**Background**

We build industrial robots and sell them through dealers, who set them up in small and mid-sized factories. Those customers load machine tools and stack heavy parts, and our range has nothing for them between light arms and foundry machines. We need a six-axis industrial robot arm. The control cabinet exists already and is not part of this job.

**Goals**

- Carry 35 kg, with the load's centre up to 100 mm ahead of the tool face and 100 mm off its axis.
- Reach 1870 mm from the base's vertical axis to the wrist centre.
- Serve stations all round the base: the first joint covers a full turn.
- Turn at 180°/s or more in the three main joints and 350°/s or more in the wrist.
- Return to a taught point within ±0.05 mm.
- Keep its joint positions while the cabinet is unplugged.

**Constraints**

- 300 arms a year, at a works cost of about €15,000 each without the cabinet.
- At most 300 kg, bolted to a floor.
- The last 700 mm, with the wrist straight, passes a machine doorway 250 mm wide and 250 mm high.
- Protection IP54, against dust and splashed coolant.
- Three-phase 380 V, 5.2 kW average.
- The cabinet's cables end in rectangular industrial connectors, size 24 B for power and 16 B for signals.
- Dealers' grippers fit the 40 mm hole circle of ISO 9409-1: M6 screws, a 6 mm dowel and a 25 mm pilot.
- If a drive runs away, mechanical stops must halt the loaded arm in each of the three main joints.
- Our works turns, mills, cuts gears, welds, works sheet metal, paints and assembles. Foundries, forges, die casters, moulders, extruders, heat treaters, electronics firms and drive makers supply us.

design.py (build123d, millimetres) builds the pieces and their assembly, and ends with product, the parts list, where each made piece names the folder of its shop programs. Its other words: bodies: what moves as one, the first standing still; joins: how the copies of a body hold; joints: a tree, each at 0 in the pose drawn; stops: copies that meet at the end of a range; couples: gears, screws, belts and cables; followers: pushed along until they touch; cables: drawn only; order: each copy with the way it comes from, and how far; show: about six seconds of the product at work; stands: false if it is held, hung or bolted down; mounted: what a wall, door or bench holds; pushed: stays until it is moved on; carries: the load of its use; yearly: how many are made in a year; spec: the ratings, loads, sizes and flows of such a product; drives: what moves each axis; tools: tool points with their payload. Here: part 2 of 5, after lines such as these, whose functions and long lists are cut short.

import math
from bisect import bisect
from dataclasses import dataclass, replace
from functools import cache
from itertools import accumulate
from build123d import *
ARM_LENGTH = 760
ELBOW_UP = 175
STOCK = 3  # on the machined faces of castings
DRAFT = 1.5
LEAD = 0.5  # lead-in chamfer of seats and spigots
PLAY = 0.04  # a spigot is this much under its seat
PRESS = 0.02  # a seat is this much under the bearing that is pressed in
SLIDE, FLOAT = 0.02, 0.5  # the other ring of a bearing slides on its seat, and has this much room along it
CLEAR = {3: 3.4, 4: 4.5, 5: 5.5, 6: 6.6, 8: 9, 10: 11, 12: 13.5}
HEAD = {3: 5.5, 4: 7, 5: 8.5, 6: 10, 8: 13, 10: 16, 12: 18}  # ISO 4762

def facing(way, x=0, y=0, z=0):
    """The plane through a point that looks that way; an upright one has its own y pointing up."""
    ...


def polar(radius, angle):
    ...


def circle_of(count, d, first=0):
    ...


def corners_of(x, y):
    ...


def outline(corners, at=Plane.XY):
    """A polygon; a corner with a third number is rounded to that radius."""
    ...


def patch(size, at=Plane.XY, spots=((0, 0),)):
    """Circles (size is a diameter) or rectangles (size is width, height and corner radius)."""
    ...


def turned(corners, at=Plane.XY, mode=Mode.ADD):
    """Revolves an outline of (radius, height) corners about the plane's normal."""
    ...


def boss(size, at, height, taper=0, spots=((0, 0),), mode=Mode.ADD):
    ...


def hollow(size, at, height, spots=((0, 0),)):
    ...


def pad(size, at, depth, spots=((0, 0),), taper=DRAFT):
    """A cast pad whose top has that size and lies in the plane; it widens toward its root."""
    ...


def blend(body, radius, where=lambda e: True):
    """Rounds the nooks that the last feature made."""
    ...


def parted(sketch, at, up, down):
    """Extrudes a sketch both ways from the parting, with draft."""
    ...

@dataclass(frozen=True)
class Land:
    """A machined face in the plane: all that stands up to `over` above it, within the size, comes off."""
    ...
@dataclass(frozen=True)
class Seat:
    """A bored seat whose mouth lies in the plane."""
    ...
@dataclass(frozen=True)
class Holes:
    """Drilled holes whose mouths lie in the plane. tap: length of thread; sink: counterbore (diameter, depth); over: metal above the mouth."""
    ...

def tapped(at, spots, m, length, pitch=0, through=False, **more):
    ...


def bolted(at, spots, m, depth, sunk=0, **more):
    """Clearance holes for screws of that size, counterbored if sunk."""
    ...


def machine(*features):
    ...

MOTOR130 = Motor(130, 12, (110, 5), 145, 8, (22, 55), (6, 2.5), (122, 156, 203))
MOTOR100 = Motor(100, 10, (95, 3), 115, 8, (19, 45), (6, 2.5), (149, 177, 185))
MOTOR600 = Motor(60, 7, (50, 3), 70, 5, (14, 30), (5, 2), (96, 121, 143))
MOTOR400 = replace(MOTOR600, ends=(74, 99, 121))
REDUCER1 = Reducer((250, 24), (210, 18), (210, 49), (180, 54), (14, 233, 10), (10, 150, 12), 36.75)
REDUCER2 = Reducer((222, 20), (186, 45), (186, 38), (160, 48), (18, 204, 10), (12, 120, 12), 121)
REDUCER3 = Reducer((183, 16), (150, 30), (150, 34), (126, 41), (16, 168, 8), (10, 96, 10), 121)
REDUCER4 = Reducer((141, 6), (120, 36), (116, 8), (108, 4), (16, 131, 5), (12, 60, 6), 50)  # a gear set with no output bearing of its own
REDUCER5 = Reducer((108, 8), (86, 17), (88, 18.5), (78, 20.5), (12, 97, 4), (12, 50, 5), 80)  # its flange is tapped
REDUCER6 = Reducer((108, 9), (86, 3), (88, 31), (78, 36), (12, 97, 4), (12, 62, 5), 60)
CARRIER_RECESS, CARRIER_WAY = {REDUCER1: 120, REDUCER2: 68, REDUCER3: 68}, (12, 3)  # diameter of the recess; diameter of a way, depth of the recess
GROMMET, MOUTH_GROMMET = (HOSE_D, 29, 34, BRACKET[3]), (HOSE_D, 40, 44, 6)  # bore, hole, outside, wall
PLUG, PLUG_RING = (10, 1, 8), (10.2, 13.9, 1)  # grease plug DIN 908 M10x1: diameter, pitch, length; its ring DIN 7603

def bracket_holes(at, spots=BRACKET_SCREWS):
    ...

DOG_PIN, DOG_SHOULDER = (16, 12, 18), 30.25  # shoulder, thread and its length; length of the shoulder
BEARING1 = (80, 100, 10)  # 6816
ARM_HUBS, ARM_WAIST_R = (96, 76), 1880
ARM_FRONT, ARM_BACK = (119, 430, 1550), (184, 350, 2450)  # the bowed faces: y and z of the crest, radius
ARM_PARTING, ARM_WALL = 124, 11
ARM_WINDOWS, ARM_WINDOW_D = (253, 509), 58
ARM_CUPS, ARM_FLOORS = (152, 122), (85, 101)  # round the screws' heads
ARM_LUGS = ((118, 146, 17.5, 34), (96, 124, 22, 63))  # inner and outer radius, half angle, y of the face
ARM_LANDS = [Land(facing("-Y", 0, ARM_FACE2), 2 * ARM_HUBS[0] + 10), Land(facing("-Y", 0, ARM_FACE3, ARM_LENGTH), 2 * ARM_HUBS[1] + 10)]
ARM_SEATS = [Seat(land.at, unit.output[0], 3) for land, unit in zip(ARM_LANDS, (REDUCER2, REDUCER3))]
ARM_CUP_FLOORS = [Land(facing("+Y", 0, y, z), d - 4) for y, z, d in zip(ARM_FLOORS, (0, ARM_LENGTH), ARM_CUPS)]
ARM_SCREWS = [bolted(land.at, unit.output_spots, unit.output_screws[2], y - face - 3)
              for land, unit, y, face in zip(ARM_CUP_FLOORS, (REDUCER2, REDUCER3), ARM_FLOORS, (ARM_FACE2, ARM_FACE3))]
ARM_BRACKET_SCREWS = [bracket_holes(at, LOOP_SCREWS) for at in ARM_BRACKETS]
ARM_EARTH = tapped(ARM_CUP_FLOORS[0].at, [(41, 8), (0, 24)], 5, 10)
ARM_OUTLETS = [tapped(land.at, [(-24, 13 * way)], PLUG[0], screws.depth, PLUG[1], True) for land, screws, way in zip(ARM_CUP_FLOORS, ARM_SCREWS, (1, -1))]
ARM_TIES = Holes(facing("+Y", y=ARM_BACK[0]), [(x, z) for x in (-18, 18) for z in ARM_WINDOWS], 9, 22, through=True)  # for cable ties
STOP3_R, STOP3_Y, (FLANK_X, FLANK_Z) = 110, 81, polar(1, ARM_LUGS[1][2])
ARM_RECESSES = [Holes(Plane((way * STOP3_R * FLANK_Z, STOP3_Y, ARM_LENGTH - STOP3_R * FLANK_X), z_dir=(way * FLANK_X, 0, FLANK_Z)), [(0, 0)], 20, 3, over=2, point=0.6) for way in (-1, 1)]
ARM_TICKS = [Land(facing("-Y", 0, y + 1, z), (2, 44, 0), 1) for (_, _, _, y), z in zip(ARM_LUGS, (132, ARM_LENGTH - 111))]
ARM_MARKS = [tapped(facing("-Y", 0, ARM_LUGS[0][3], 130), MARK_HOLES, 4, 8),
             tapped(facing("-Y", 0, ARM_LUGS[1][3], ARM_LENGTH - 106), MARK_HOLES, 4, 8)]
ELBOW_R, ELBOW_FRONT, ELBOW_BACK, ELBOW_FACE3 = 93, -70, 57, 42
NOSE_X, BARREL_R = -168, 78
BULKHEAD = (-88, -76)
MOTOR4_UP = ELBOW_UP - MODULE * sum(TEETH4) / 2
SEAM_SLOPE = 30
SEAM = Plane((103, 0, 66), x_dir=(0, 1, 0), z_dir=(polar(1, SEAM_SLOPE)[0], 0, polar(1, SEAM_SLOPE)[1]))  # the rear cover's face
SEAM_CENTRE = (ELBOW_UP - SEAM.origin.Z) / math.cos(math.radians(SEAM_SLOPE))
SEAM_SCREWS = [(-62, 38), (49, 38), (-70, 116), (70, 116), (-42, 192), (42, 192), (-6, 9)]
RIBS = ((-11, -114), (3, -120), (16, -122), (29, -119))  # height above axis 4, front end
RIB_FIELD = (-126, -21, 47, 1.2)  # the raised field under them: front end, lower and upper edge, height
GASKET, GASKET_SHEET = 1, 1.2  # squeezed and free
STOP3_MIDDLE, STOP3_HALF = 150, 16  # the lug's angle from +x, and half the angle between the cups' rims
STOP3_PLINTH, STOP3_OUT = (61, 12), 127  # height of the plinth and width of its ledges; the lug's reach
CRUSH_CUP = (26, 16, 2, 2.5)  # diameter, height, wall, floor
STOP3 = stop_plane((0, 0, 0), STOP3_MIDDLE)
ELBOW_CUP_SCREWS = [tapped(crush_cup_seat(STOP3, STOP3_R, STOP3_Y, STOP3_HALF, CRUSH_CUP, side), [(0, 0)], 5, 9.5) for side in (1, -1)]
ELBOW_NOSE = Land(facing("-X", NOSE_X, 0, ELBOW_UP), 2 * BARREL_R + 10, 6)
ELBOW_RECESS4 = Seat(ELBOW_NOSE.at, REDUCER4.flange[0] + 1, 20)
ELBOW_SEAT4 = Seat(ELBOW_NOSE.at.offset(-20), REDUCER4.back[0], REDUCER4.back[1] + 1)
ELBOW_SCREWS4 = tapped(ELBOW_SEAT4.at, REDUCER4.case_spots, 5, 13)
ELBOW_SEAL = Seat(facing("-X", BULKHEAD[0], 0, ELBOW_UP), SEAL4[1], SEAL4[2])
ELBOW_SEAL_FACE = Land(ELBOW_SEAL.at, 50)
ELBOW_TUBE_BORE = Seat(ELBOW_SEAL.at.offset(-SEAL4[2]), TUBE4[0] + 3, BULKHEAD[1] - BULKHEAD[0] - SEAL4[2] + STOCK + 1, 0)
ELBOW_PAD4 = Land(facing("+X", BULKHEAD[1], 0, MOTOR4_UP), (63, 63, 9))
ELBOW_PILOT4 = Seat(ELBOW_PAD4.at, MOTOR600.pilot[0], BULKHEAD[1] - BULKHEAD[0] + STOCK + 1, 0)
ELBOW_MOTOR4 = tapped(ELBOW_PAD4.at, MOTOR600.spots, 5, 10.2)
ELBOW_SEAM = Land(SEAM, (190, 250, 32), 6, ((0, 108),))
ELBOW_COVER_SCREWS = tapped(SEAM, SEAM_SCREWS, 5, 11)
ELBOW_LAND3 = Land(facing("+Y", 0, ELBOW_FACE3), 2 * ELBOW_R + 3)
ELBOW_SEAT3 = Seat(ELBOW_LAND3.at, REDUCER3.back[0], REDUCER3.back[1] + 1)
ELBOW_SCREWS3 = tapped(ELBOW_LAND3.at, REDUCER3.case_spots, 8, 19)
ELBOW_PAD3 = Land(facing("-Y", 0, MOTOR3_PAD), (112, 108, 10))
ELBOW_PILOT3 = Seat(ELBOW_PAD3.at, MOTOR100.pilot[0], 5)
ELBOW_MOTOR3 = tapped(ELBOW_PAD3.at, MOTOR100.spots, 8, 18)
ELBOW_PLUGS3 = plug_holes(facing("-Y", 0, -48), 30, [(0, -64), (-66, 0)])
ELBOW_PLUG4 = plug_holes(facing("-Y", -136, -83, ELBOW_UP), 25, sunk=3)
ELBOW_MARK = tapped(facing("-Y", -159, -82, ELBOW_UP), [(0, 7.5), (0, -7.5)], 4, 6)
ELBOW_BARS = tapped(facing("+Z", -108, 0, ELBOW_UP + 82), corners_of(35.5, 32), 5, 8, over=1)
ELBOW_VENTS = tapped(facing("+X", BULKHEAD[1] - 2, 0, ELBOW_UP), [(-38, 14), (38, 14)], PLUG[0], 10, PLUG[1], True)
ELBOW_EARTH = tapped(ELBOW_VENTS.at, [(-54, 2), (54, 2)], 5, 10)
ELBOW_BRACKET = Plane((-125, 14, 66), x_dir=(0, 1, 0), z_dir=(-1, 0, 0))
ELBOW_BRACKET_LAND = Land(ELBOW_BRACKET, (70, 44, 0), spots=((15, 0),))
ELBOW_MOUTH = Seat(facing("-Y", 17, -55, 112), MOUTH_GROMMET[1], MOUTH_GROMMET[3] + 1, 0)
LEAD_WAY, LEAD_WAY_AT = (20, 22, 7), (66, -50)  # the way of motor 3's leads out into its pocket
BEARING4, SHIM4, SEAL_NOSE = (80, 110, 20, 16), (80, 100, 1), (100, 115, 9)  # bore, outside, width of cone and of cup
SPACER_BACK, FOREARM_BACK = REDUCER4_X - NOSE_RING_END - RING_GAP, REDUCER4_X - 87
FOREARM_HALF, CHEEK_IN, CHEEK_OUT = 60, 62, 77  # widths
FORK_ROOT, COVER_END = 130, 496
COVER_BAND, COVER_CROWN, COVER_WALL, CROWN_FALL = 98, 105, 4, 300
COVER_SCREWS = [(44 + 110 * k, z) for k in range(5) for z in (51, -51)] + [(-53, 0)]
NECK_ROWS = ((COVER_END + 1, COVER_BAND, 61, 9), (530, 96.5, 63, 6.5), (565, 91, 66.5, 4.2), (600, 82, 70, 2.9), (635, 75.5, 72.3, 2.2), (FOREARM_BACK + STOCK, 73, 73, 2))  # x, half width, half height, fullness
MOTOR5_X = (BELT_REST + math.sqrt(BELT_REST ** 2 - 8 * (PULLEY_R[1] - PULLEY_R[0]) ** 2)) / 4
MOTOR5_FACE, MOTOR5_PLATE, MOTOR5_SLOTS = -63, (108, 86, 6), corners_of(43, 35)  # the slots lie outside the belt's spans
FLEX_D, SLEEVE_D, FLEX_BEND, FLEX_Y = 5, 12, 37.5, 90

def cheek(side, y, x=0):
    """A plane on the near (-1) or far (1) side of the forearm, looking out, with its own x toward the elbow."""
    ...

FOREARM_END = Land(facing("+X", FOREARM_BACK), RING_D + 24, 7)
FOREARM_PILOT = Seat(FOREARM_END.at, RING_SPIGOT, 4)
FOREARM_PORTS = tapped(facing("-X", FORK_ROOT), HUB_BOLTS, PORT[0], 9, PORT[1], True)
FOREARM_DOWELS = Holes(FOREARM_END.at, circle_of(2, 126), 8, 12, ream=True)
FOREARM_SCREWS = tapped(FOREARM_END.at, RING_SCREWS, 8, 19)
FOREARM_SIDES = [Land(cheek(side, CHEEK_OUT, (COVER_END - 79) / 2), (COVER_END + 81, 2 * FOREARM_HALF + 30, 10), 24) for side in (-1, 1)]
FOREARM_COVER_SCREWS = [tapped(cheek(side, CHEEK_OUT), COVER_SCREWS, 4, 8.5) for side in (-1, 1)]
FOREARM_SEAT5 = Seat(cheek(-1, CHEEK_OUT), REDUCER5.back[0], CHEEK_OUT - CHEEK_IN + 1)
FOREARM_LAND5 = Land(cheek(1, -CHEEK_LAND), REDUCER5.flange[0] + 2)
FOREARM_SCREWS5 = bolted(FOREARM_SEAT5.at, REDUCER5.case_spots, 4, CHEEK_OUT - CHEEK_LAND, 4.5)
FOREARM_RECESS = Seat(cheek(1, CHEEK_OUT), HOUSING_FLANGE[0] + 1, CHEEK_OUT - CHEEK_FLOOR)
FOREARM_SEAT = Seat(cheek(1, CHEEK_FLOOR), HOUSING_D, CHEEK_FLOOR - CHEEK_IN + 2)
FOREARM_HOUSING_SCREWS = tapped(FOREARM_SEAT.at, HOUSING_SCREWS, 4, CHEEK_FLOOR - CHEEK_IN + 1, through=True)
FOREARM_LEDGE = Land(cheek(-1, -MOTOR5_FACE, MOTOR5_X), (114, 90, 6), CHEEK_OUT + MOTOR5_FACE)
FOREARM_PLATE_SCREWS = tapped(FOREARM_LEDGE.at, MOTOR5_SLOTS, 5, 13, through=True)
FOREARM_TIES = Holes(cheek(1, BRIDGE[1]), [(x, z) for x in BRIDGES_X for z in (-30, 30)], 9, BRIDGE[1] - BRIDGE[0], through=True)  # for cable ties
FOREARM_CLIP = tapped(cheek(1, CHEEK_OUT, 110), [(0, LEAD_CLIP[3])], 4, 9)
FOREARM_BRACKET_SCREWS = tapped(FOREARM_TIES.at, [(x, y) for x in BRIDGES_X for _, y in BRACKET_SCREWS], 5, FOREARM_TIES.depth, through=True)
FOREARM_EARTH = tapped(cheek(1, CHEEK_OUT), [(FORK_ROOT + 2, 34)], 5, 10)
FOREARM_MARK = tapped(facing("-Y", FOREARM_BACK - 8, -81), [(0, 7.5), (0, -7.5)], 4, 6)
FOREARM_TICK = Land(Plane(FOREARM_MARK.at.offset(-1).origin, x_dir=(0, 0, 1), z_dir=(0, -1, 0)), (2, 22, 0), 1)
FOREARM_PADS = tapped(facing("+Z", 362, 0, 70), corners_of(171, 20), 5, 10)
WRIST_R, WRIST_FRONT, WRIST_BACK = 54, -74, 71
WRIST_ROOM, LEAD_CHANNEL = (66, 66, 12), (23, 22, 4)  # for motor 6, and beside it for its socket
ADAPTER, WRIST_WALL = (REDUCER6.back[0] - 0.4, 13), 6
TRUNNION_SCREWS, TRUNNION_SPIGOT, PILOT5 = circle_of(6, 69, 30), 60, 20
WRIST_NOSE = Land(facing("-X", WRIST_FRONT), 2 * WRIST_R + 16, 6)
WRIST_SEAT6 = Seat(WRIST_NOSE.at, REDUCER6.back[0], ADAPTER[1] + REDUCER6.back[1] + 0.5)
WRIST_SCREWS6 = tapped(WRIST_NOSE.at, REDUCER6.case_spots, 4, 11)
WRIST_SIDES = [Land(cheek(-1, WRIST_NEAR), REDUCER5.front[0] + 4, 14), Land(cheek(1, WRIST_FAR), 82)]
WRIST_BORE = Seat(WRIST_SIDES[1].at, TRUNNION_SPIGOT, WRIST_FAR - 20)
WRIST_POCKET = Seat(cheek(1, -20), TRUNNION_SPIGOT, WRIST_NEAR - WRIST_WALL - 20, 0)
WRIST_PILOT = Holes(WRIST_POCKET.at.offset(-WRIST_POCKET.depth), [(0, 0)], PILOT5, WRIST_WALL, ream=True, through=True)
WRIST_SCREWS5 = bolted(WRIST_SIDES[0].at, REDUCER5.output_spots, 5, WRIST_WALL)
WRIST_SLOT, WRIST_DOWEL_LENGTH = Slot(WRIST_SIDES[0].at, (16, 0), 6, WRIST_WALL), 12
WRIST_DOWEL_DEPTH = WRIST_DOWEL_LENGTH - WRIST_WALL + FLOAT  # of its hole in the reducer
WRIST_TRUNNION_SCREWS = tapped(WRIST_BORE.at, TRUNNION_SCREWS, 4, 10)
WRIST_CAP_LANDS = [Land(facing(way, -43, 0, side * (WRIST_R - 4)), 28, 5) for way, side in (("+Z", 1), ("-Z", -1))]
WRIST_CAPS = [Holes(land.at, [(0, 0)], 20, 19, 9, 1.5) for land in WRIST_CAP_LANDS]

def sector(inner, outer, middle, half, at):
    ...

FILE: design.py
def arm_side(inset=0):
    """The upper arm seen along its axes: two hubs and the arcs that touch both."""
    (r2, r3), r = ARM_HUBS, ARM_WAIST_R
    up = ((r + r2) ** 2 - (r + r3) ** 2 + ARM_LENGTH ** 2) / (2 * ARM_LENGTH)
    centre, top = Vector(math.sqrt((r + r2) ** 2 - up ** 2), up), Vector(0, ARM_LENGTH)
    low, high = centre.normalized() * (r2 - inset), top + (centre - top).normalized() * (r3 - inset)
    with BuildSketch(facing("-Y", y=ARM_PARTING)) as side:
        with BuildLine():
            for way in (1, -1):
                ThreePointArc((way * low.X, low.Y), (way * (centre.X - r - inset), up), (way * high.X, high.Y))
            ThreePointArc(low, (0, inset - r2), (-low.X, low.Y))
            ThreePointArc(high, (0, ARM_LENGTH + r3 - inset), (-high.X, high.Y))
        make_face()
    return side.sketch


def bow(face, inset, mode):
    y, z, radius = face
    extrude(patch(2 * (radius + inset), Plane((-120, y - radius, z), x_dir=(0, 0, 1), z_dir=(1, 0, 0))), 240, dir=(1, 0, 0), mode=mode)


@cache
def arm_skin():
    """The bowed link with its hubs and lugs."""
    with BuildPart() as skin:
        parted(arm_side(), facing("-Y", y=ARM_PARTING), 110, 70)
        bow(ARM_BACK, 0, Mode.INTERSECT)
        bow(ARM_FRONT, 0, Mode.SUBTRACT)
        back, front = skin.faces().filter_by(GeomType.CYLINDER).sort_by(Axis.Y)[::-1]
        fillet(back.edges(), 10)
        fillet(skin.faces().filter_by(GeomType.CYLINDER).sort_by(SortBy.AREA)[-2:].sort_by(Axis.Y)[0].edges(), 4)
        for land, r in zip(ARM_LANDS, ARM_HUBS):
            hollow(2 * r + 20, land.at.offset(STOCK), 60)
            pad(2 * r - 18, land.at.offset(STOCK), 40, taper=6)
        for (inner, outer, half, y), z, way in zip(ARM_LUGS, (0, ARM_LENGTH), (90, -90)):
            loft([sector(inner - 1.5, outer + 1.5, way, half + 0.8, facing("-Y", 0, 114, z)), sector(inner, outer, way, half, facing("-Y", 0, y + 2, z))], ruled=True)
            fillet(skin.edges(Select.NEW), 6)
            loft([sector(inner + 0.3, outer - 0.3, way, 8.3, facing("-Y", 0, y + 3, z)), sector(inner + 0.6, outer - 0.6, way, 8, facing("-Y", 0, y, z))], ruled=True)
    return skin.part


@cache
def arm_room():
    """The core: the cable way, the cups round the screws, and the two openings that carry it."""
    with BuildPart() as room:
        extrude(arm_side(ARM_WALL + 1), 80, both=True)
        bow(ARM_BACK, -ARM_WALL, Mode.INTERSECT)
        bow(ARM_FRONT, ARM_WALL, Mode.SUBTRACT)
        boss((240, ARM_LENGTH - 70, 0), facing("+Y", 0, 104, ARM_LENGTH / 2 + 5), 100, mode=Mode.INTERSECT)
        fillet(room.edges().filter_by(lambda e: e.length > 400), 6)
        extrude(outline([(-56, 30), (56, 30), (45, ARM_LENGTH), (-45, ARM_LENGTH)], facing("+Y", y=90)), 120, dir=(0, 1, 0), mode=Mode.INTERSECT)
        for land, d in zip(ARM_CUP_FLOORS, ARM_CUPS):
            turned([(0, STOCK), (d / 2, STOCK, 3), (d / 2 + 2, 90), (0, 90)], land.at)
        boss(ARM_WINDOW_D, facing("-Y", y=140), 45, spots=[(0, z) for z in ARM_WINDOWS])
    return room.part


def make_upper_arm():
    with BuildPart() as arm:
        add(arm_skin())
        add(arm_room(), mode=Mode.SUBTRACT)
        machine(*ARM_LANDS, *ARM_SEATS, *ARM_TICKS, *ARM_MARKS, *ARM_RECESSES, *ARM_CUP_FLOORS, *ARM_SCREWS, *ARM_BRACKET_SCREWS, ARM_EARTH, *ARM_OUTLETS, ARM_TIES)
    return arm.part


def elbow_side(y, inset, throat):
    """The elbow seen along axis 3, at y; throat: how far its front runs forward to carry the barrel."""
    r = ELBOW_R - inset
    front, back = polar(r, 183), polar(r, -9)
    with BuildSketch(facing("-Y", y=y)) as side:
        with BuildLine():
            drum = ThreePointArc(front, (0, -r), back)
            Spline(front, (-r - 4 - throat / 12, 55), (-r - 11 - throat * 0.75, 100), (-137 - throat * 0.75, 148), tangents=(-(drum % 0), (-0.8, 0.6)))
            Polyline((-137 - throat * 0.75, 148), (-100, ELBOW_UP + 5), (112 - inset, ELBOW_UP + 5), (112 - inset, 110), back)
        make_face()
    return side.sketch


def oval(x, y, z):
    return Plane((x, y, z), x_dir=(polar(1, 50)[0], 0, polar(1, 50)[1]), z_dir=(0, -1, 0))


def stop_lug_outline(y, ledge=0):
    """The stop lug of axis 3 at y, or its plinth; its flanks are parallel to the rims of the cups."""
    (c, s), grow = polar(1, STOP3_HALF), (STOP3_Y - y) * math.tan(math.radians(DRAFT))
    ends = [(u, (u * s - CRUSH_CUP[1] + grow + ledge) / c) for u in (ELBOW_R - 10, STOP3_OUT + grow)]
    return outline([*ends, *((u, -v) for u, v in ends[::-1])], STOP3.offset(y))


@cache
def elbow_skin():
    """Drum of axis 3 and barrel of axis 4, with pockets, ribs, bars and marks; parted at y = 0."""
    axis4 = facing("+X", 0, 0, ELBOW_UP)
    with BuildPart() as skin:
        loft([elbow_side(ELBOW_FRONT, 1.8, 0), elbow_side(-50, 1.3, 13), elbow_side(-25, 0.65, 27), elbow_side(0, 0, 32)])
        loft([elbow_side(0, 0, 32), elbow_side(25, 0.65, 27), elbow_side(ELBOW_BACK, 1.5, 8)])
        with BuildPart() as barrel:
            turned([(0, NOSE_X - STOCK), (BARREL_R - 2, NOSE_X - STOCK), (BARREL_R, -110, 300), (BARREL_R, 130), (0, 130)], axis4)
            with BuildPart():
                for x, _ in ELBOW_BARS.spots[:2]:
                    parted(patch((18, 28, 2), facing("-Y", ELBOW_BARS.at.origin.X + x, 0, ELBOW_BARS.at.origin.Z - 13)), facing("-Y"), 40, 40)
            blend(barrel, 2.5)
        fillet(skin.edges(Select.NEW).filter_by(lambda e: e.center().X < 60), 8)
        boss((260, 150, 0), ELBOW_LAND3.at.offset(STOCK), 20, -3, [(0, -27)], Mode.SUBTRACT)
        with BuildPart() as lug:
            plinth, ledge = STOP3_PLINTH
            extrude(stop_lug_outline(0, ledge), plinth, dir=STOP3.z_dir, taper=DRAFT)
            extrude(stop_lug_outline(plinth), STOP3_Y + CRUSH_CUP[0] / 2 - plinth, dir=STOP3.z_dir, taper=DRAFT)
            fillet(lug.edges().filter_by_position(Axis.Y, plinth - 0.1, plinth + 0.1).filter_by(lambda e: e.length > 40).sort_by_distance(STOP3.x_dir * STOP3_R)[:2], 6)
        boss(2 * ELBOW_R + 6, ELBOW_LAND3.at.offset(STOCK), 55, -DRAFT, mode=Mode.SUBTRACT)
        front, low, high, proud = RIB_FIELD
        with BuildPart():
            turned([(0, front), (BARREL_R + proud, front), (BARREL_R + proud, 130), (0, 130)], axis4)
            extrude(outline([(front + 1, low, 22), (125, low), (125, high), (front + 1, high, 36)], facing("-Y", 0, -50, ELBOW_UP)), 32, dir=(0, -1, 0), mode=Mode.INTERSECT)
        for rise, start in RIBS:
            y = -math.sqrt((BARREL_R + proud) ** 2 - rise ** 2)
            turned([(0, start - 3), (3.2, start - 3, 3), (3.2, 100), (0, 100)], facing("+X", 0, y - 0.3, ELBOW_UP + rise))
        split(bisect_by=SEAM.offset(STOCK), keep=Keep.BOTTOM)
        # The motor's pocket, the lightening pocket and the oval mouth of the cable way
        face = facing("-Y", y=ELBOW_FRONT - 1)
        with BuildSketch(face) as pocket:
            Circle(ELBOW_R - 9)
            with Locations((0, 82)):
                Rectangle(200, 48, mode=Mode.SUBTRACT)
            with Locations((15, 22)):
                RectangleRounded(142, 74, 7)
        extrude(pocket.sketch, -27, taper=DRAFT, mode=Mode.SUBTRACT)
        pad((106, 104, 10), ELBOW_PAD3.at.offset(STOCK), 20, taper=3)
        for angle in (225, 315):
            pad((24, 8, 0), Plane(ELBOW_PAD3.at.from_local_coords((*polar(76, angle), 2)), x_dir=(polar(1, angle)[0], 0, polar(1, angle)[1]), z_dir=(0, -1, 0)), 18, taper=5)
        pad(22, ELBOW_PLUGS3.at, 8, ELBOW_PLUGS3.spots, 10)
        extrude(outline([(-92, 80, 5), (-39, 80, 5), (-29, 142, 5), (-85, 142, 5)], face.offset(2)), -21, taper=3, mode=Mode.SUBTRACT)
        extrude(patch((76, 62, 30.5), oval(17, ELBOW_FRONT - 3, 109)), -18, taper=8, mode=Mode.SUBTRACT)
        pad(25, ELBOW_PLUG4.at, 16, taper=8)
        pad((16, 13, 1.5), ELBOW_MARK.at, 10, ELBOW_MARK.spots)
        extrude(patch((34, 40, 3), facing("+Y", ELBOW_BRACKET.origin.X + 17 - STOCK, 0, ELBOW_BRACKET.origin.Z)), 44, taper=DRAFT)
    return skin.part


def seam_outline(inset, at=SEAM):
    """The rim of the rear cover, or a line that far inside it."""
    half, up = BARREL_R - inset, BARREL_R / math.cos(math.radians(SEAM_SLOPE)) - inset
    with BuildSketch(at) as rim:
        with Locations((0, SEAM_CENTRE)):
            Ellipse(half, up)
        with Locations(((ELBOW_FRONT + ELBOW_BACK) / 2, (SEAM_CENTRE + inset + 1) / 2)):
            RectangleRounded(ELBOW_BACK - ELBOW_FRONT - 2 * inset, SEAM_CENTRE - inset - 1, max(12 - inset, 3))
    return rim.sketch


@cache
def elbow_rooms():
    """The cores: gear room and motor room of axis 4, and grease room of axis 3."""
    with BuildPart() as motor:
        boss(2 * BARREL_R - 14, ELBOW_VENTS.at, 200)
        hollow((80, 88, 8), facing("-Y", -62, -46, 104), 40)
        hollow((88, 74, 36), oval(17, -49, 109), 40)
        boss((94, 84, 31.5), facing("+X", ELBOW_VENTS.at.origin.X, 0, 131), 200)
        split(bisect_by=SEAM.offset(-16), keep=Keep.BOTTOM)
        extrude(seam_outline(15, SEAM.offset(-17)), 26)
        boss((93, 82, 31.5), facing("+X", 0, 0, 130.5), 110)
        boss((60, 60, 9), ELBOW_PAD4.at.offset(-3), 3 + STOCK, mode=Mode.SUBTRACT)
        boss(LEAD_WAY, facing("+Z", *LEAD_WAY_AT, 50), 62)
        boss((16, 20, 2), facing("+Z", 73, -46, 72.5), 20)
        boss((42, 22, 7), facing("+Z", 53, -37.5, 86), 32)
        boss(MOUTH_GROMMET[2] + 6, ELBOW_MOUTH.at.offset(-25), 25 - MOUTH_GROMMET[3])
        boss(ELBOW_MOUTH.d - 2 * STOCK, ELBOW_MOUTH.at.offset(-25), 45)
        split(bisect_by=SEAM.offset(12), keep=Keep.BOTTOM)
    with BuildPart() as gears:
        seat = REDUCER4.back[0] / 2 - STOCK
        turned([(0, -10), (seat, -10), (seat, 66, 6), (44, 80, 4), (26, 80), (24, 80 - STOCK), (0, 80 - STOCK)], facing("+X", NOSE_X, 0, ELBOW_UP))
        turned([(0, -111), (26, -111, 4), (26, BULKHEAD[0]), (22, BULKHEAD[0]), (22, -70), (0, -70)], facing("+X", 0, 0, MOTOR4_UP))
        # Bosses keep the motor's upper screws out of the grease.
        hollow(12, ELBOW_MOTOR4.at.offset(-16.5), 10, MOTOR600.spots[:2])
    with BuildPart() as grease:
        seat = REDUCER3.back[0] / 2 - STOCK
        turned([(0, -66), (seat, -66), (seat, 24, 10), (42, 34, 8), (40, 70), (0, 70)], facing("-Y"))
    return motor.part, gears.part, grease.part

def make_elbow():
    with BuildPart() as elbow:
        add(elbow_skin())
        add(elbow_rooms(), mode=Mode.SUBTRACT)
        machine(ELBOW_LAND3, ELBOW_SEAT3, ELBOW_SCREWS3)
        machine(ELBOW_PAD3, ELBOW_PILOT3, ELBOW_MOTOR3, ELBOW_PLUGS3, ELBOW_PLUG4, ELBOW_MARK, ELBOW_MOUTH)
        machine(ELBOW_NOSE, ELBOW_RECESS4, ELBOW_SEAT4, ELBOW_SCREWS4, ELBOW_SEAL_FACE, ELBOW_SEAL, ELBOW_TUBE_BORE)
        machine(ELBOW_PAD4, ELBOW_PILOT4, ELBOW_MOTOR4, ELBOW_VENTS, ELBOW_EARTH, ELBOW_SEAM, ELBOW_COVER_SCREWS)
        machine(ELBOW_BARS, ELBOW_BRACKET_LAND, bracket_holes(ELBOW_BRACKET), *ELBOW_CUP_SCREWS)
    return elbow.part


ELBOW_DOME = ((-STOCK, 1), (5, 0.99), (13, 0.925), (21, 0.795), (27, 0.61), (31, 0.36))  # height, share of the rim's size
ELBOW_COVER_FACE = Land(facing("-Z"), (190, 250, 32), spots=((0, -108),))
ELBOW_COVER_HOLES = bolted(facing("+Z", z=5), SEAM_SCREWS, 5, 5, 1)  # spot-faced in the floors of the notches
DOME_CENTRE = Vector(0, SEAM_CENTRE - 24)


def dome(rows, inset):
    rim = seam_outline(inset, Plane.XY).face()
    loft([rim.scale(share, about=DOME_CENTRE).moved(Pos(0, 0, z)) for z, share in rows])


def notch(at, height):
    """The open pocket of a screw's head; it runs out along the plane's x."""
    loft([patch((30, 11.4, 5.6), at, [(9.4, 0)]), patch((30 + height / 8, 11.4 + height / 8, 5.6 + height / 16), at.offset(height), [(9.4, 0)])], mode=Mode.SUBTRACT)


@cache
def elbow_cover_skin():
    with BuildPart() as skin:
        dome(ELBOW_DOME, 0)
        for x, y in SEAM_SCREWS:
            notch(Plane(ELBOW_COVER_HOLES.at.origin + (x, y), x_dir=(x, 0) if 30 < y < 150 else Vector(x, y) - DOME_CENTRE, z_dir=(0, 0, 1)), 24)
    return skin.part


@cache
def elbow_cover_room():
    with BuildPart() as room:
        dome([(z - 4.5, share) for z, share in ELBOW_DOME], 17)
    return room.part


def make_elbow_cover():
    with BuildPart() as cover:
        add(elbow_cover_skin())
        add(elbow_cover_room(), mode=Mode.SUBTRACT)
        machine(ELBOW_COVER_FACE, ELBOW_COVER_HOLES)
    return cover.part


def section(x, wide, high, full):
    """The neck's outline at x: an ellipse when full is 2, nearly square at 9. Both halves lean in from the parting."""
    halves = []
    for top in (high, -high):
        lean = math.tan(math.radians(DRAFT)) * high * min(full - 2, 1)
        turns = [k * math.pi / 400 for k in range(401)]
        rise = [abs(math.sin(t)) ** (2 / full) if 0 < k < 400 else 0 for k, t in enumerate(turns)]
        fine = [Vector(x, (wide - lean * r) * math.copysign(abs(math.cos(t)) ** (2 / full), math.cos(t)), top * r) for t, r in zip(turns, rise)]
        run = [0, *accumulate((b - a).length for a, b in zip(fine, fine[1:]))]
        spots = [(bisect(run, s := run[-1] * k / 20) - 1, s) for k in range(1, 20)]
        points = [fine[0], *(fine[i] + (fine[i + 1] - fine[i]) * ((s - run[i]) / (run[i + 1] - run[i])) for i, s in spots), fine[-1]]
        ways = [Vector(0, -lean, way * top).normalized() * (run[-1] / 20) for way in (1, -1)]
        halves.append(Edge.make_spline(points, ways, parameters=list(range(21)), scale=False))
    return Face(Wire(halves))


def cover_outline(inset, at, end=COVER_END):
    r = FOREARM_HALF - inset
    with BuildSketch(at) as sketch:
        with BuildLine():
            ThreePointArc((0, r), (-r, 0), (0, -r))
            Polyline((0, -r), (end, -r), (end, r), (0, r))
        make_face()
    return sketch.sketch


@cache
def forearm_skin():
    """Fork, box and neck; parted at z = 0."""
    with BuildPart() as skin:
        extrude(cover_outline(0, cheek(1, 0), COVER_END + 6), COVER_BAND - 12, both=True)
        wide, gap = CHEEK_OUT + STOCK + 1, CHEEK_IN
        with BuildPart(mode=Mode.INTERSECT):
            parted(outline([(-70, wide), (-70, gap), (FORK_ROOT, gap, 14), (FORK_ROOT, -gap, 14), (-70, -gap), (-70, -wide), (520, -wide), (520, wide)]), Plane.XY, 70, 70)
        loft([section(*row) for row in NECK_ROWS])
        with BuildPart():
            pad((28, 60, 3), FOREARM_PADS.at, 14, [(-171, 0), (171, 0)], 3)
        blend(skin, 3)
        pad((24, 12, 2), facing("+Z", 10, 0, FOREARM_HALF + 3), 8, [(0, side * (CHEEK_IN + 8)) for side in (-1, 1)], 5)
        pad((16, 28, 1.5), FOREARM_MARK.at, 12)
    return skin.part


@cache
def forearm_room():
    """The core: the box with its two windows, and the neck."""
    wall, lip = 6, 43
    with BuildPart() as room:
        boss((2 * CHEEK_IN - 2, 2 * (FOREARM_HALF - wall), 8), facing("+X", FORK_ROOT + 8), COVER_END - FORK_ROOT + 6)
        hollow((120, 120, 0), cheek(-1, -MOTOR5_FACE - 12, MOTOR5_X - 1), 20)
        loft([section(COVER_END + 10, 88, 53, 7), section(550, 85, 57, 4.2), section(595, 72, 61, 2.8), section(635, 53, 53, 2.1), section(FOREARM_BACK + 10, 48, 48, 2)])
        boss(100, facing("+X", 610), FOREARM_BACK - 602)
        boss((330, 2 * lip, 14), cheek(1, 46, 305), 45)
        hollow((28, 2 * lip + 10, 0), FOREARM_TIES.at.offset(-FOREARM_TIES.depth), FOREARM_TIES.depth, [(x, 0) for x, _ in FOREARM_TIES.spots[::2]])
        boss((210, 2 * lip, 14), cheek(-1, 46, 365), 45)
        boss((74, 66, 6), cheek(-1, 46, MOTOR5_X), 45)
    return room.part


def make_forearm():
    with BuildPart() as forearm:
        add(forearm_skin())
        add(forearm_room(), mode=Mode.SUBTRACT)
        machine(*FOREARM_SIDES, *FOREARM_COVER_SCREWS, FOREARM_SEAT5, FOREARM_LAND5, FOREARM_SCREWS5, FOREARM_RECESS, FOREARM_SEAT, FOREARM_HOUSING_SCREWS)
        machine(FOREARM_LEDGE, FOREARM_PLATE_SCREWS, FOREARM_TIES, FOREARM_BRACKET_SCREWS, FOREARM_CLIP, FOREARM_EARTH)
        machine(FOREARM_MARK, FOREARM_TICK, FOREARM_END, FOREARM_PILOT, FOREARM_DOWELS, FOREARM_SCREWS, FOREARM_PORTS, FOREARM_PADS)
    return forearm.part


COVER_SEAT = CHEEK_OUT + GASKET
COVER_FACE = Land(facing("-Z", (COVER_END - 60) / 2), (COVER_END + 90, 150, 32))
COVER_HOLES = Holes(facing("+Z", z=10), COVER_SCREWS, CLEAR[4], 10, through=True)
COVER_NOTCHES = [Plane(COVER_HOLES.at.origin + (x, y), x_dir=(0, y) if y else (x, 0), z_dir=(0, 0, 1)) for x, y in COVER_SCREWS]
BAND, CROWN = COVER_BAND - COVER_SEAT, COVER_CROWN - COVER_SEAT


def sweep_of(tip, shoulder, half, end, z):
    """An outline of the cover's crown: its nose sweeps from a low tip back to the upper edge."""
    with BuildSketch(Plane.XY.offset(z)) as sketch:
        with BuildLine():
            heel = (tip + 30, -half)
            Bezier(heel, (tip + 10, -half), (tip, 4 - half), (tip, 13 - half))
            Bezier((tip, 13 - half), (tip + 6, half / 2), (tip + 36, half), (shoulder, half))
            Polyline((shoulder, half), (end, half), (end, -half), heel)
        make_face()
    return sketch.sketch


def crown(inset, end):
    """The raised field over the belt; it sinks into the band toward the elbow."""
    with BuildPart() as field:
        loft([sweep_of(-41 + inset / 2, 65, 45.5 - inset, end, BAND - 1 - inset), sweep_of(-21 + inset / 2, 85, 35 - inset / 2, end, CROWN - inset)], ruled=True)
        with BuildSketch(facing("-Y", y=FOREARM_HALF)) as fall:
            with BuildLine():
                top = TangentArc((CROWN_FALL, CROWN - inset), (COVER_END, BAND - 0.5 - inset), tangent=(1, 0))
                Polyline(top @ 1, (COVER_END, CROWN + 1), (CROWN_FALL, CROWN + 1), top @ 0)
            make_face()
        extrude(fall.sketch, 2 * FOREARM_HALF, dir=(0, -1, 0), mode=Mode.SUBTRACT)
    return field.part


@cache
def cover_skin():
    """A shallow pan with a raised crown over the belt; its open face is z = 0."""
    with BuildPart() as skin:
        extrude(cover_outline(0, Plane.XY.offset(-STOCK)), BAND + STOCK, taper=DRAFT)
        fillet(skin.edges().group_by(Axis.Z)[-1].sort_by(Axis.X)[:-1], 9)
        add(crown(0, COVER_END - 2))
        for at in COVER_NOTCHES:
            notch(at, 14)
    return skin.part


@cache
def cover_room():
    with BuildPart() as room:
        extrude(cover_outline(COVER_WALL + 0.5, Plane.XY.offset(-STOCK - 2), COVER_END - 9), BAND + STOCK + 2 - COVER_WALL, taper=2)
        fillet(room.edges().group_by(Axis.Z)[-1], 5)
        add(crown(COVER_WALL, COVER_END - 14))
        for at in COVER_NOTCHES:
            boss((40, 19, 9), at.offset(-16), 30, -1.5, [(11, 0)], Mode.SUBTRACT)
    return room.part


def make_forearm_cover():
    with BuildPart() as cover:
        add(cover_skin())
        add(cover_room(), mode=Mode.SUBTRACT)
        machine(COVER_FACE, COVER_HOLES)
    return cover.part


@cache
def wrist_skin():
    """A round nose and a square tail round motor 6; parted at y = 0."""
    with BuildPart() as skin:
        turned([(0, WRIST_FRONT - STOCK), (WRIST_R, WRIST_FRONT - STOCK), (WRIST_R, 22, 30), (36, 46), (0, 46)], Plane((0, 0, 0), x_dir=(0, 0, -1), z_dir=(1, 0, 0)))
        with BuildPart():
            parted(patch((WRIST_BACK + 10, 82, 10), facing("-Y", WRIST_BACK / 2 - 5)), facing("-Y"), 40, 48)
            fillet(edges().group_by(Axis.Y)[0] + edges().group_by(Axis.Y)[-1], 8)
        for side in WRIST_SIDES:
            pad(78, side.at.offset(STOCK), 24)
        pad((10, 12, 2), facing("+Z", -67, 0, WRIST_R + 3), 8, taper=5)
    return skin.part


@cache
def wrist_room():
    with BuildPart() as room:
        boss(WRIST_ROOM, facing("-X", WRIST_BACK - 6), WRIST_BACK - WRIST_FRONT + 4)
        boss(LEAD_CHANNEL, facing("-X", WRIST_BACK - 6, MOTOR400.frame / 2), WRIST_BACK - WRIST_FRONT + 4)
        boss(TRUNNION_SPIGOT - 2 * STOCK, cheek(1, 20), 45)
    return room.part


def make_wrist():
    with BuildPart() as wrist:
        add(wrist_skin())
        add(wrist_room(), mode=Mode.SUBTRACT)
        machine(WRIST_NOSE, WRIST_SEAT6, WRIST_SCREWS6, *WRIST_CAP_LANDS, *WRIST_CAPS)
        machine(*WRIST_SIDES, WRIST_BORE, WRIST_POCKET, WRIST_PILOT, WRIST_SCREWS5, WRIST_SLOT, WRIST_TRUNNION_SCREWS)
    return wrist.part


# ---------------------------------------------------------------- servo motors (bought)
AIR = 0.5  # between a rotor and its stator
# The 400 W motor has one keyed socket for power, brake and encoder. It lies on axis 5, where its plug and the plug's screws pass through the trunnion.
MOTOR_PLUG, SOCKET_TOP = ((16, 30, 4), 10, (12, 12, 2), 3), 35  # outline, height, outline and length of its nose
SOCKET6 = Plane((SOCKET_TOP, 0, WRIST_FRONT + REDUCER6.back[1] + ADAPTER[1]), x_dir=(0, 1, 0), z_dir=(1, 0, 0))
SOCKET6_THREADS = tapped(SOCKET6, [(0, 11), (0, -11)], 3, 7.5)


def ring_groove(bore, cord, at):
    """The groove of an O-ring in a face."""
    turned([(bore / 2, 0), (bore / 2, -0.8 * cord), (bore / 2 + 1.35 * cord, -0.8 * cord), (bore / 2 + 1.35 * cord, 0)], at, Mode.SUBTRACT)


def key_on(d, width, proud, start, end):
    """A parallel key (DIN 6885) on the +x side of a shaft."""
    boss((width - 0.02, end - start, width / 2 - 0.1), facing("+X", d / 2 - 2, 0, (start + end) / 2), proud + 2)


def keyway(d, width, proud, start, end):
    hollow((d / 2 + proud + 0.3, width, 0), Plane.XY.offset(start), end - start, [((d / 2 + proud + 0.3) / 2, 0)])


def motor_outline(motor, at):
    """The frame, with a groove at each corner for the screws."""
    with BuildSketch(at) as frame:
        RectangleRounded(motor.frame, motor.frame, motor.frame / 16)
        reach = motor.circle / math.sqrt(8) - HEAD[motor.screw] / 2 - 1.5
        with Locations(corners_of(reach + 20, reach + 20)):
            RectangleRounded(40, 40, HEAD[motor.screw] / 2, mode=Mode.SUBTRACT)
        if motor.frame > 60:
            with Locations(corners_of(motor.frame / 2, reach), corners_of(reach, motor.frame / 2)):
                Rectangle(6, 6, rotation=45, mode=Mode.SUBTRACT)
    return frame.sketch


def motor_sockets(motor):
    """Where the power and brake lead and the encoder lead end; they leave toward +x, or along the 100 frame toward its flange."""
    return {MOTOR130: ((112, 0, -88), (79, 0, -184)), MOTOR100: ((57, 12, -60), (57, -14, -60)),
            MOTOR600: ((31.5, 0, -78), (31.5, 0, -132)), MOTOR400: [(SOCKET_TOP + MOTOR_PLUG[1], side * FLEX_D / 2, SOCKET6.origin.Z) for side in (1, -1)]}[motor]


def socket(at, d, length):
    turned([(0, -length), (d / 2, -length), (d / 2, 0, min(1.5, length / 4)), (0, 0)], facing("+X", *at))


def motor_stator(motor):
    length, power = motor.ends[0], motor_sockets(motor)[0]
    with BuildPart() as stator:
        boss((motor.frame, motor.frame, motor.frame / 12), Plane.XY.offset(-motor.flange), motor.flange)
        extrude(motor_outline(motor, Plane.XY.offset(-length)), length - motor.flange)
        r = motor.pilot[0] / 2 - PLAY / 2
        turned([(0, 0), (r, 0), (r, motor.pilot[1] - LEAD), (r - LEAD, motor.pilot[1]), (0, motor.pilot[1])])
        if motor is MOTOR130:
            boss((46, 46, 3), facing("+X", 64, 0, power[2]), 22)
            socket(power, 34, 28)
        elif motor is MOTOR100:
            boss((18, 28, 3), facing("+X", 49), 15, spots=[(y, z - 14) for _, y, z in motor_sockets(motor)])
            hollow((36, length, 0), facing("-X", 1.5 - motor.frame / 2, 0, -length / 2 - motor.flange - 4), 3)
            for y in (-1, 1):
                hollow((4, length, 0), facing("-X", 2 - motor.frame / 2, y * 24, -length / 2 - motor.flange - 4), 3)
        elif motor is MOTOR400:
            boss(MOTOR_PLUG[0], SOCKET6.offset(-6), 6)
            hollow(MOTOR_PLUG[2], SOCKET6.offset(-MOTOR_PLUG[3] - 0.5), MOTOR_PLUG[3] + 0.5)
            machine(SOCKET6_THREADS)
        else:
            boss((22, 14, 2), facing("+X", 29, 0, power[2]), 2.5)
        ring_groove(motor.pilot[0], 1.5, facing("+Z"))
        machine(bolted(Plane.XY, motor.spots, motor.screw, motor.flange))
        journal = motor.shaft[0] / 2 + 3.03
        turned([(0, 10), (journal, 10), (journal, -16), (motor.frame * 0.27 + AIR, -16), (motor.frame * 0.27 + AIR, 10 - length), (journal, 10 - length), (journal, -length), (0, -length)], mode=Mode.SUBTRACT)
    return stator.part


def motor_end_hole(motor):
    return tapped(Plane.XY.offset(motor.shaft[1]), [(0, 0)], 6 if motor.frame > 60 else 5, 18 if motor.frame > 60 else 14)


def motor_rotor(motor):
    """Magnet drum, journals and keyed shaft, with the hub of the brake's disc and the encoder's stub."""
    r, length, drum = motor.shaft[0] / 2, motor.shaft[1], motor.frame * 0.27
    with BuildPart() as rotor:
        turned([(0, length), (r - LEAD, length), (r - 0.01, length - LEAD), (r - 0.01, motor.pilot[1] + 2), (r + 3, motor.pilot[1] + 2), (r + 3, -16.1), (drum, -16.1), (drum, 10.1 - motor.ends[0]),
                (r + 3, 10.1 - motor.ends[0]), (r + 3, -motor.ends[0] - 6), (drum * 0.9, -motor.ends[0] - 6), (drum * 0.9, -motor.ends[0] - 10), (4, -motor.ends[0] - 10), (4, -motor.ends[1] - 4), (0, -motor.ends[1] - 4)])
        key_on(motor.shaft[0], *motor.key, motor.pilot[1] + 6, length - 2)
        machine(motor_end_hole(motor))
    return rotor.part


def motor_brake(motor):
    """The rear section of the frame, round the spring-applied 24 V brake; its front face is z = 0."""
    length = motor.ends[1] - motor.ends[0]
    with BuildPart() as brake:
        if motor is MOTOR100:
            extrude(outline([(x * a, y * b, 3) for (a, b), turn in zip(corners_of(1, 1), (1, -1, 1, -1)) for x, y in ((48, 26), (35, 33), (30, 48))[::turn]], Plane.XY.offset(-length)), length)
            screws = [(-42, 21), (-24, -42), (42, -21), (24, 42)]
            boss(7, Plane.XY.offset(-length - 3), 3, spots=screws)
            with BuildSketch(Plane.XY.offset(-length - 3)):
                with Locations(screws):
                    RegularPolygon(1.5, 6, major_radius=False)
            extrude(amount=2, mode=Mode.SUBTRACT)
        else:
            extrude(motor_outline(motor, Plane.XY.offset(-length)), length)
        if motor is MOTOR130:
            hollow((20, 20, 7), Plane.XY.offset(-length), 14, corners_of(33, 60))
            boss(9, Plane.XY.offset(-length + 9), 5, spots=corners_of(33, 57))
        disc = motor.frame * 0.243 + 1
        turned([(0, 0), (disc, 0), (disc, -11), (4.5, -11), (4.5, -length), (0, -length)], mode=Mode.SUBTRACT)
    return brake.part


def motor_encoder(motor):
    """The cap round the absolute encoder; its front face is z = 0."""
    length = motor.ends[2] - motor.ends[1]
    with BuildPart() as encoder:
        if motor is MOTOR130:
            turned([(0, 0), (53, 0), (53, -4, 1), (48, -4), (48, -9, 1), (42, -9), (42, -length, 2), (0, -length)])
            boss((36, 36, 2), facing("+X", 30, 0, -length + 18.5), 26)
            socket(Vector(motor_sockets(motor)[1]) + (0, 0, motor.ends[1]), 30, 24)
        elif motor is MOTOR100:
            turned([(0, 0), (37, 0), (37, -1.5), (34, -1.5), (32, -length, 2), (0, -length)])
        else:
            extrude(motor_outline(motor, Plane.XY.offset(-length)), length)
            if motor is MOTOR600:
                boss((14, 12, 2), facing("+X", 29, 0, -length / 2), 2.5)
        hollow(9, Plane.XY.offset(-4.5), 5)
    return encoder.part


# ---------------------------------------------------------------- reducers (bought): teeth, cranks and discs are left out
RUN = 0.04  # running clearance a side
BORE1, BORE4 = 71, 44  # through the hollow outputs
SUN = dict(flange=(112, -28, -36), spigot=84, end=-64)  # the hollow input of reducer 1
SUN_SCREWS = tapped(facing("-Z", z=SUN["flange"][2]), circle_of(6, 98), 5, SUN["flange"][1] - SUN["flange"][2], through=True)
WAVE4 = dict(shaft=42, bore=30, key=(6, 2), wheel=(-54, -38))
WAVE4_BEARINGS = (50, 65, 7), (35, 47, 7)  # the hollow input of reducer 4 runs in a 6810 in the case and a 6807 in the output flange
WAVE5 = dict(shaft=12, key=(4, 1.5), pulley=(-26, -18))
WAVE5_END = tapped(facing("-Z", z=WAVE5["pulley"][0] + 0.3), [(0, 0)], 5, 12)
MOUTH6, ADAPTER_SPOTS = 63, [polar(38, 90 * k + turn) for k in range(4) for turn in (-20, 20)]  # reducer 6 is open toward its motor
CASE5_THREADS = tapped(facing("-Z"), REDUCER5.case_spots, 4, REDUCER5.flange[1], through=True)
CASE6_THREADS = tapped(facing("-Z", z=-REDUCER6.back[1]), ADAPTER_SPOTS, 3, 7)
FILLER6 = tapped(Plane.XY.offset(REDUCER6.output[1]), [(0, 0)], PLUG[0], 14, PLUG[1], True)  # reached through the tool flange's pilot bore


def ring(inner, outer, z0, z1, mode=Mode.ADD):
    turned([(inner, z0), (outer, z0), (outer, z1), (inner, z1)], mode=mode)


def reducer_ends(unit):
    return -unit.back[1], unit.front[1]


def is_cycloidal(unit):
    return unit in (REDUCER1, REDUCER2, REDUCER3)


def main_bearing(unit):
    """Inner and outer radius, width, and z of the rear face of each bearing."""
    r, (z0, z1) = unit.output[0] / 2, reducer_ends(unit)
    if is_cycloidal(unit):
        return r - 6, r + 6, 12, (z1 - 19, z0 + 7)
    width = min(12, round((z1 - z0) * 0.3))
    return r - 4, r + 2, width, (z1 - 2 - width,)


def output_holes(unit):
    m = unit.output_screws[2]
    return tapped(Plane.XY.offset(unit.output[1]), unit.output_spots, m, {12: 22, 10: 20, 6: 11, 5: 13}[m])


def cup_bottom(unit):
    """The z at which the flexspline meets the output flange."""
    return unit.output[1] - 17 if unit is REDUCER4 else main_bearing(unit)[3][0] - 3


def back_wall(unit):
    """The z of the inner face of a strain-wave reducer's rear wall."""
    return reducer_ends(unit)[0] + (1 + WAVE4_BEARINGS[0][2] if unit is REDUCER4 else 2.5)


WAVE4_SEATS = back_wall(REDUCER4) - WAVE4_BEARINGS[0][2], cup_bottom(REDUCER4)  # z of each bearing's rear face


def reducer_case(unit):
    """The pin ring or circular spline, with its bolting flange."""
    (z0, z1), (inner, outer, width, seats), r = reducer_ends(unit), main_bearing(unit), unit.output[0] / 2
    pilot, body, flange, thick = unit.back[0] / 2 - PLAY / 2, unit.front[0] / 2, unit.flange[0] / 2, unit.flange[1]
    front = [(body, thick), (body, z1 - LEAD), (body - LEAD, z1)] if z1 > thick else []
    with BuildPart() as case:
        turned([(0, z0), (pilot - 1, z0), (pilot - 1, max(z0 + 1, -11)), (pilot, max(z0 + 2, -10)), (pilot, 0), (flange, 0), (flange, thick - LEAD), (flange - LEAD, thick), *front, (0, z1)])
        if is_cycloidal(unit):
            turned([(0, z0), (outer, z0), (outer, seats[1] + width), (r - 2, seats[1] + width), (r - 2, seats[0]), (outer, seats[0]), (outer, z1), (0, z1)], mode=Mode.SUBTRACT)
        else:
            cavity, step = 0.8 * r + 0.3, cup_bottom(unit) - 0.5
            mouth = {REDUCER4: WAVE4_BEARINGS[0][1] / 2 - 2, REDUCER5: 8 + RUN}.get(unit)
            back = [(mouth, z0), (mouth, back_wall(unit)), (cavity, back_wall(unit))] if mouth else [(MOUTH6 / 2, z0)]
            race = [] if unit is REDUCER4 else [(r + 0.3, seats[0]), (outer, seats[0]), (outer, seats[0] + width), (r + 0.3, seats[0] + width)]
            turned([(0, z0), *back, (cavity, step), (r + 0.3, step), *race, (r + 0.3, z1), (0, z1)], mode=Mode.SUBTRACT)
        ring_groove(unit.back[0], 2 if is_cycloidal(unit) else 1.5, facing("-Z"))
        if unit is REDUCER4:
            ring_groove(unit.front[0] + 2, 1.5, Plane.XY.offset(thick))
            hollow(WAVE4_BEARINGS[0][1], Plane.XY.offset(WAVE4_SEATS[0]), WAVE4_BEARINGS[0][2])
        if unit is REDUCER6:
            ring_groove(MOUTH6 + 2, 1.5, CASE6_THREADS.at)
            machine(CASE6_THREADS)
        machine(CASE5_THREADS if unit is REDUCER5 else bolted(Plane.XY.offset(thick), unit.case_spots, unit.case_screws[2], thick))
    return case.part


def reducer_output(unit):
    """The carrier of a cycloidal reducer, or the flexspline and output flange of a strain-wave one."""
    (z0, _), (inner, _, width, seats), face = reducer_ends(unit), main_bearing(unit), unit.output[1]
    r, journal, top = unit.output[0] / 2 - PLAY / 2, inner - RUN, seats[0] + width + RUN
    with BuildPart() as output:
        end = [(r, face - LEAD), (r - LEAD, face), (0, face)]
        front = [(journal, top), (r, top), *end]
        if is_cycloidal(unit):
            turned([(0, z0 + 1), (r, z0 + 1), (r, seats[1] - RUN), (journal, seats[1] - RUN), *front])
            hollow(BORE1 if unit is REDUCER1 else 30, Plane.XY.offset(z0), face - z0)
            recess, (passage, depth) = CARRIER_RECESS[unit], CARRIER_WAY
            hollow(recess, Plane.XY.offset(face - depth), depth)
            hollow(passage, Plane.XY.offset(z0), face - z0, circle_of(3, recess - passage - 2, 30))
            ring_groove(recess + 4, 2, Plane.XY.offset(face))
            if unit is REDUCER1:
                hollow(90, Plane.XY.offset(z0), 8 - z0)
        else:
            cup, rim, collar = 0.8 * r, back_wall(unit) + 0.5, cup_bottom(unit)
            flange = [(r, collar), *end] if unit is REDUCER4 else [(r - 1, collar), (r - 1, seats[0] - RUN), (journal, seats[0] - RUN), *front]
            turned([(0, collar), (cup - 1, collar), (cup - 1, rim), (cup, rim), (cup, collar), *flange])
            if unit is REDUCER4:
                hollow(BORE4, Plane.XY.offset(collar), face - collar)
                hollow(WAVE4_BEARINGS[1][1], Plane.XY.offset(WAVE4_SEATS[1]), WAVE4_BEARINGS[1][2])
            elif unit is REDUCER5:
                machine(Seat(Plane.XY.offset(face), PILOT5, 6), Holes(Plane.XY.offset(face), [WRIST_SLOT.spot], WRIST_SLOT.d + SLIDE, WRIST_DOWEL_DEPTH))
            else:
                hollow(25, Plane.XY.offset(collar), 6)
                machine(FILLER6)
        machine(output_holes(unit))
    return output.part


def reducer_bearing(unit):
    inner, outer, width, _ = main_bearing(unit)
    with BuildPart() as bearing:
        ring(inner, outer, 0, width)
        for z in (0, width - 0.5):
            ring(inner + (outer - inner) * 0.35, inner + (outer - inner) * 0.65, z, z + 0.5, Mode.SUBTRACT)
    return bearing.part


def input_gear(motor, start, end):
    """The input gear of a solid cycloidal reducer, in its motor's frame; the axial screw bears at its end."""
    d, length = motor.shaft
    with BuildPart() as gear:
        turned([(d / 2, start), (d / 2 + 8, start), (d / 2 + 8, length + 4), (12, length + 9), (12, end - 16), (14.5, end - 14), (14.5, end), (CLEAR[6] / 2, end), (CLEAR[6] / 2, length), (d / 2, length)])
        keyway(d, *motor.key, start, length)
    return gear.part


def make_reducer_1_input():
    d, under, top = SUN["flange"]
    pilot, journal = SUN["spigot"] / 2 - PLAY / 2, (BEARING1[0] + PRESS) / 2
    with BuildPart() as sun:
        turned([(32, 7.9), (35 - RUN, 7.9), (35 - RUN, -2 - RUN), (44, -2 - RUN), (44, under), (d / 2, under), (d / 2, top), (pilot, top), (pilot, SUN["end"] + BEARING1[2]),
                (journal, SUN["end"] + BEARING1[2]), (journal, SUN["end"] + LEAD), (journal - LEAD, SUN["end"]), (32, SUN["end"])])
        machine(SUN_SCREWS)
    return sun.part


def wave_generator(unit):
    z0, cam = reducer_ends(unit)[0], 0.4 * unit.output[0] - 1.3
    top = back_wall(unit) + 12.5
    with BuildPart() as wave:
        if unit is REDUCER4:
            r, (end, shoulder) = WAVE4["shaft"] / 2 - 0.01, WAVE4["wheel"]
            rear, front = (bore / 2 - RUN for bore, _, _ in WAVE4_BEARINGS)
            wall, collar, tip = back_wall(unit) + RUN, WAVE4_SEATS[1] - RUN, WAVE4_SEATS[1] + WAVE4_BEARINGS[1][2]
            turned([(15, end - 5.1), (r, end - 5.1), (r, end - 1.8), (r - 1.25, end - 1.8), (r - 1.25, end), (r, end), (r, shoulder), (rear, shoulder), (rear, wall), (rear + 2, wall),
                    (rear + 2, wall + 1), (cam, wall + 1), (cam, top), (front + 2, top), (front + 2, collar), (front, collar), (front, tip), (15, tip)])
            key_on(WAVE4["shaft"], *WAVE4["key"], end + 1, shoulder - 1)
        elif unit is REDUCER5:
            r, (end, shoulder) = WAVE5["shaft"] / 2 - 0.01, WAVE5["pulley"]
            turned([(0, end + 0.3), (r, end + 0.3), (r, shoulder), (8, shoulder), (8, z0 + 2.6), (cam, z0 + 2.6), (cam, top), (8, top), (8, cup_bottom(unit) - 0.1), (0, cup_bottom(unit) - 0.1)])
            key_on(WAVE5["shaft"], *WAVE5["key"], end + 1, shoulder - 0.5)
            machine(WAVE5_END)
        else:
            # Its hub stands on the shoulder of the motor's shaft, and a little proud of its end, where a washer and a screw clamp it.
            shoulder, end = (z0 - ADAPTER[1] + z for z in (MOTOR400.pilot[1] + 2, MOTOR400.shaft[1] + 0.3))
            lathe_piece([(12, shoulder), (12, z0 + 3), (cam, z0 + 3), (cam, top), (12, top), (12, end)], hub_bore(MOTOR400.shaft[0], shoulder, end))
            keyway(MOTOR400.shaft[0], *MOTOR400.key, shoulder, end)
    return wave.part


# ---------------------------------------------------------------- standard parts (bought)
SOCKET = {3: 2.5, 4: 3, 5: 4, 6: 5, 8: 6, 10: 8, 12: 10}
BEARING5 = (50, 65, 7)  # 6810
# Bulkhead housings 24 B (power) and 16 B (signals): length between the screws, and place on the panel
CONNECTORS = ((130, (54, 0)), (103, (-14, 0)))
CONNECTOR_WIDTH, LEVER_WIDTH = 43, 57
COUPLER, LEAD_PLUG = (12, 1, 14, 5, 10), (15, 38, 9)  # M12x1: thread, pitch, long end, collar, short end; the plug's diameter, length and thread
LEADS_APART = 20


def hexagon(across, z0, z1):
    with BuildSketch(Plane.XY.offset(z0)) as sketch:
        RegularPolygon(across / 2, 6, major_radius=False)
    extrude(sketch.sketch, z1 - z0, mode=Mode.SUBTRACT)

@cache
def make_screw(standard, m, length):
    tip = min(0.12 * m, 0.6)
    with BuildPart() as screw:
        shank = [(0, -length), (m / 2 - tip, -length), (m / 2, tip - length), (m / 2, 0)]
        if standard == "ISO4762":
            turned([*shank, (HEAD[m] / 2, 0), (HEAD[m] / 2, 0.9 * m), (HEAD[m] / 2 - 0.1 * m, m), (0, m)])
            hexagon(SOCKET[m], 0.45 * m, m)
        else:
            turned([*shank, (0.95 * m, 0), (0.95 * m, 0.08 * m), (0.86 * m, 0.22 * m), (0.39 * m, 0.55 * m), (0, 0.55 * m)])
            hexagon(0.6 * m, 0.15 * m, m)
    return screw.part


def make_plug(d, collar, thick, length, key):
    with BuildPart() as plug:
        turned([(0, -length), (d / 2, -length), (d / 2, 0), (collar / 2, 0), (collar / 2, thick - 0.5), (collar / 2 - 0.5, thick), (0, thick)])
        hexagon(key, thick - 5, thick)
    return plug.part


def make_taper_plug(d, length, key):
    with BuildPart() as plug:
        boss(d, Plane.XY.offset(-length), length)
        hexagon(key, -5, 0)
    return plug.part


def make_shoulder_screw():
    """ISO 7379; its shoulder stands on z = 0."""
    (d, m, length), top = DOG_PIN, DOG_SHOULDER
    with BuildPart() as screw:
        turned([(0, -length), (m / 2 - 0.6, -length), (m / 2, 0.6 - length), (m / 2, 0), (d / 2 - 0.02, 0), (d / 2 - 0.02, top), (12, top), (12, top + 11, 1), (0, top + 11)])
        hexagon(8, top + 5, top + 11)
    return screw.part


def make_o_ring(bore, cord):
    with BuildPart() as seal:
        Torus((bore + cord) / 2, cord / 2)
    return seal.part


def make_lip_seal(bore, d, width):
    """Its rubber rim is 0.3 over the seat, and its lip 0.4 under the shaft."""
    rim, lip = d / 2 + 0.15, bore / 2 - 0.2
    with BuildPart() as seal:
        turned([(rim, 0), (rim, width), (lip + 1.2, width), (lip, 2), (lip + 1.7, 0.5), (lip + 2.5, width - 1.5), (rim - 1.6, width - 1.5), (rim - 1.6, 0)])
    return seal.part


def make_race(size, outer):
    """The inner ring of a sealed ball bearing, or the outer ring with its balls and seals."""
    bore, d, width = size
    land = bore / 2 + (d - bore) * 0.15
    with BuildPart() as race:
        if outer:
            turned([(d / 2 - (d - bore) * 0.15, 0), (d / 2, 0, 0.5), (d / 2, width, 0.5), (d / 2 - (d - bore) * 0.15, width)])
            ring(land + RUN, d / 2 - 1, 0.4, width - 0.4)
            ring(land - 0.7, land + 1, width * 0.3 + RUN, width * 0.7 - RUN)
        else:
            turned([(bore / 2, 0, 0.5), (land, 0), (land, width), (bore / 2, width, 0.5)])
            ring(land - 0.7 - RUN, land, width * 0.3, width * 0.7, Mode.SUBTRACT)
    return race.part


def make_taper_race(outer):
    """The cup of a taper roller bearing, or the cone with its rollers and cage; the cup's back is z = 0."""
    bore, d, width, cup = BEARING4
    small, large = d / 2 - 5.5, d / 2 - 1.5
    with BuildPart() as race:
        if outer:
            turned([(small, 0), (d / 2, 0, 1), (d / 2, cup, 0.3), (large, cup)])
        else:
            turned([(bore / 2, 0, 0.3), (bore / 2 + 4, 0), (small - RUN, 0.5), (large - 0.3, cup - 1), (large - 1.5, width - 2), (bore / 2 + 7, width - 1), (bore / 2 + 7, width), (bore / 2, width, 1)])
    return race.part


def make_ring(inner, outer, width):
    with BuildPart() as part:
        ring(inner / 2, outer / 2, 0, width)
    return part.part


def make_earth_lug():
    with BuildPart() as lug:
        ring(2.65, 5, 0, 0.8)
        boss((12, 5, 0), Plane.XY, 0.8, spots=[(9, 0)])
        boss(5, facing("+X", 9, 0, 2.6), 8)
    return lug.part


def make_circlip():
    with BuildPart() as clip:
        ring(WAVE4["shaft"] / 2 - 1.25, WAVE4["shaft"] / 2 + 3.2, 0, 1.75)
        hollow((12, 5, 0), Plane.XY, 2, [(-WAVE4["shaft"] / 2, 0)])
    return clip.part


def make_dowel(d, length):
    with BuildPart() as pin:
        turned([(0, 0), (d / 2 - 0.6, 0), (d / 2, 0.6), (d / 2, length - 0.6), (d / 2 - 0.6, length), (0, length)])
    return pin.part


def make_grommet(bore, groove, d, t):
    """It is slit, to go round the finished harness; the slit is left out"""
    with BuildPart() as grommet:
        turned([(bore / 2, -2, 0.8), (d / 2, -2, 1), (d / 2, 0), (groove / 2, 0), (groove / 2, t), (d / 2, t), (d / 2, t + 2, 1), (bore / 2, t + 2, 0.8)])
    return grommet.part


def connector_screws(span):
    return corners_of(16, span / 2)


def make_connector(span):
    """Housing, insert and a locking lever round each end; its own gasket and contacts are left out"""
    with BuildPart() as housing:
        boss((CONNECTOR_WIDTH, span + 10, 4), Plane.XY, 4)
        boss((CONNECTOR_WIDTH, span - 10, 5), Plane.XY.offset(4), 22)
        boss((34, span - 19, 3), Plane.XY.offset(-14), 14)
        with BuildPart():
            boss((LEVER_WIDTH, span + 30, 6), Plane.XY.offset(14), 8)
            hollow((LEVER_WIDTH - 6, span + 20, 3), Plane.XY.offset(14), 8)
            hollow((LEVER_WIDTH, span - 56, 0), Plane.XY.offset(14), 8)
        boss(6, facing("+X", 1 - LEVER_WIDTH / 2, 0, 18), LEVER_WIDTH - 2, spots=[(side * (span / 2 - 23), 0) for side in (-1, 1)])
        hollow((36, span - 17, 3), Plane.XY.offset(12), 14)
        machine(bolted(Plane.XY.offset(4), connector_screws(span), 4, 4))
    return housing.part
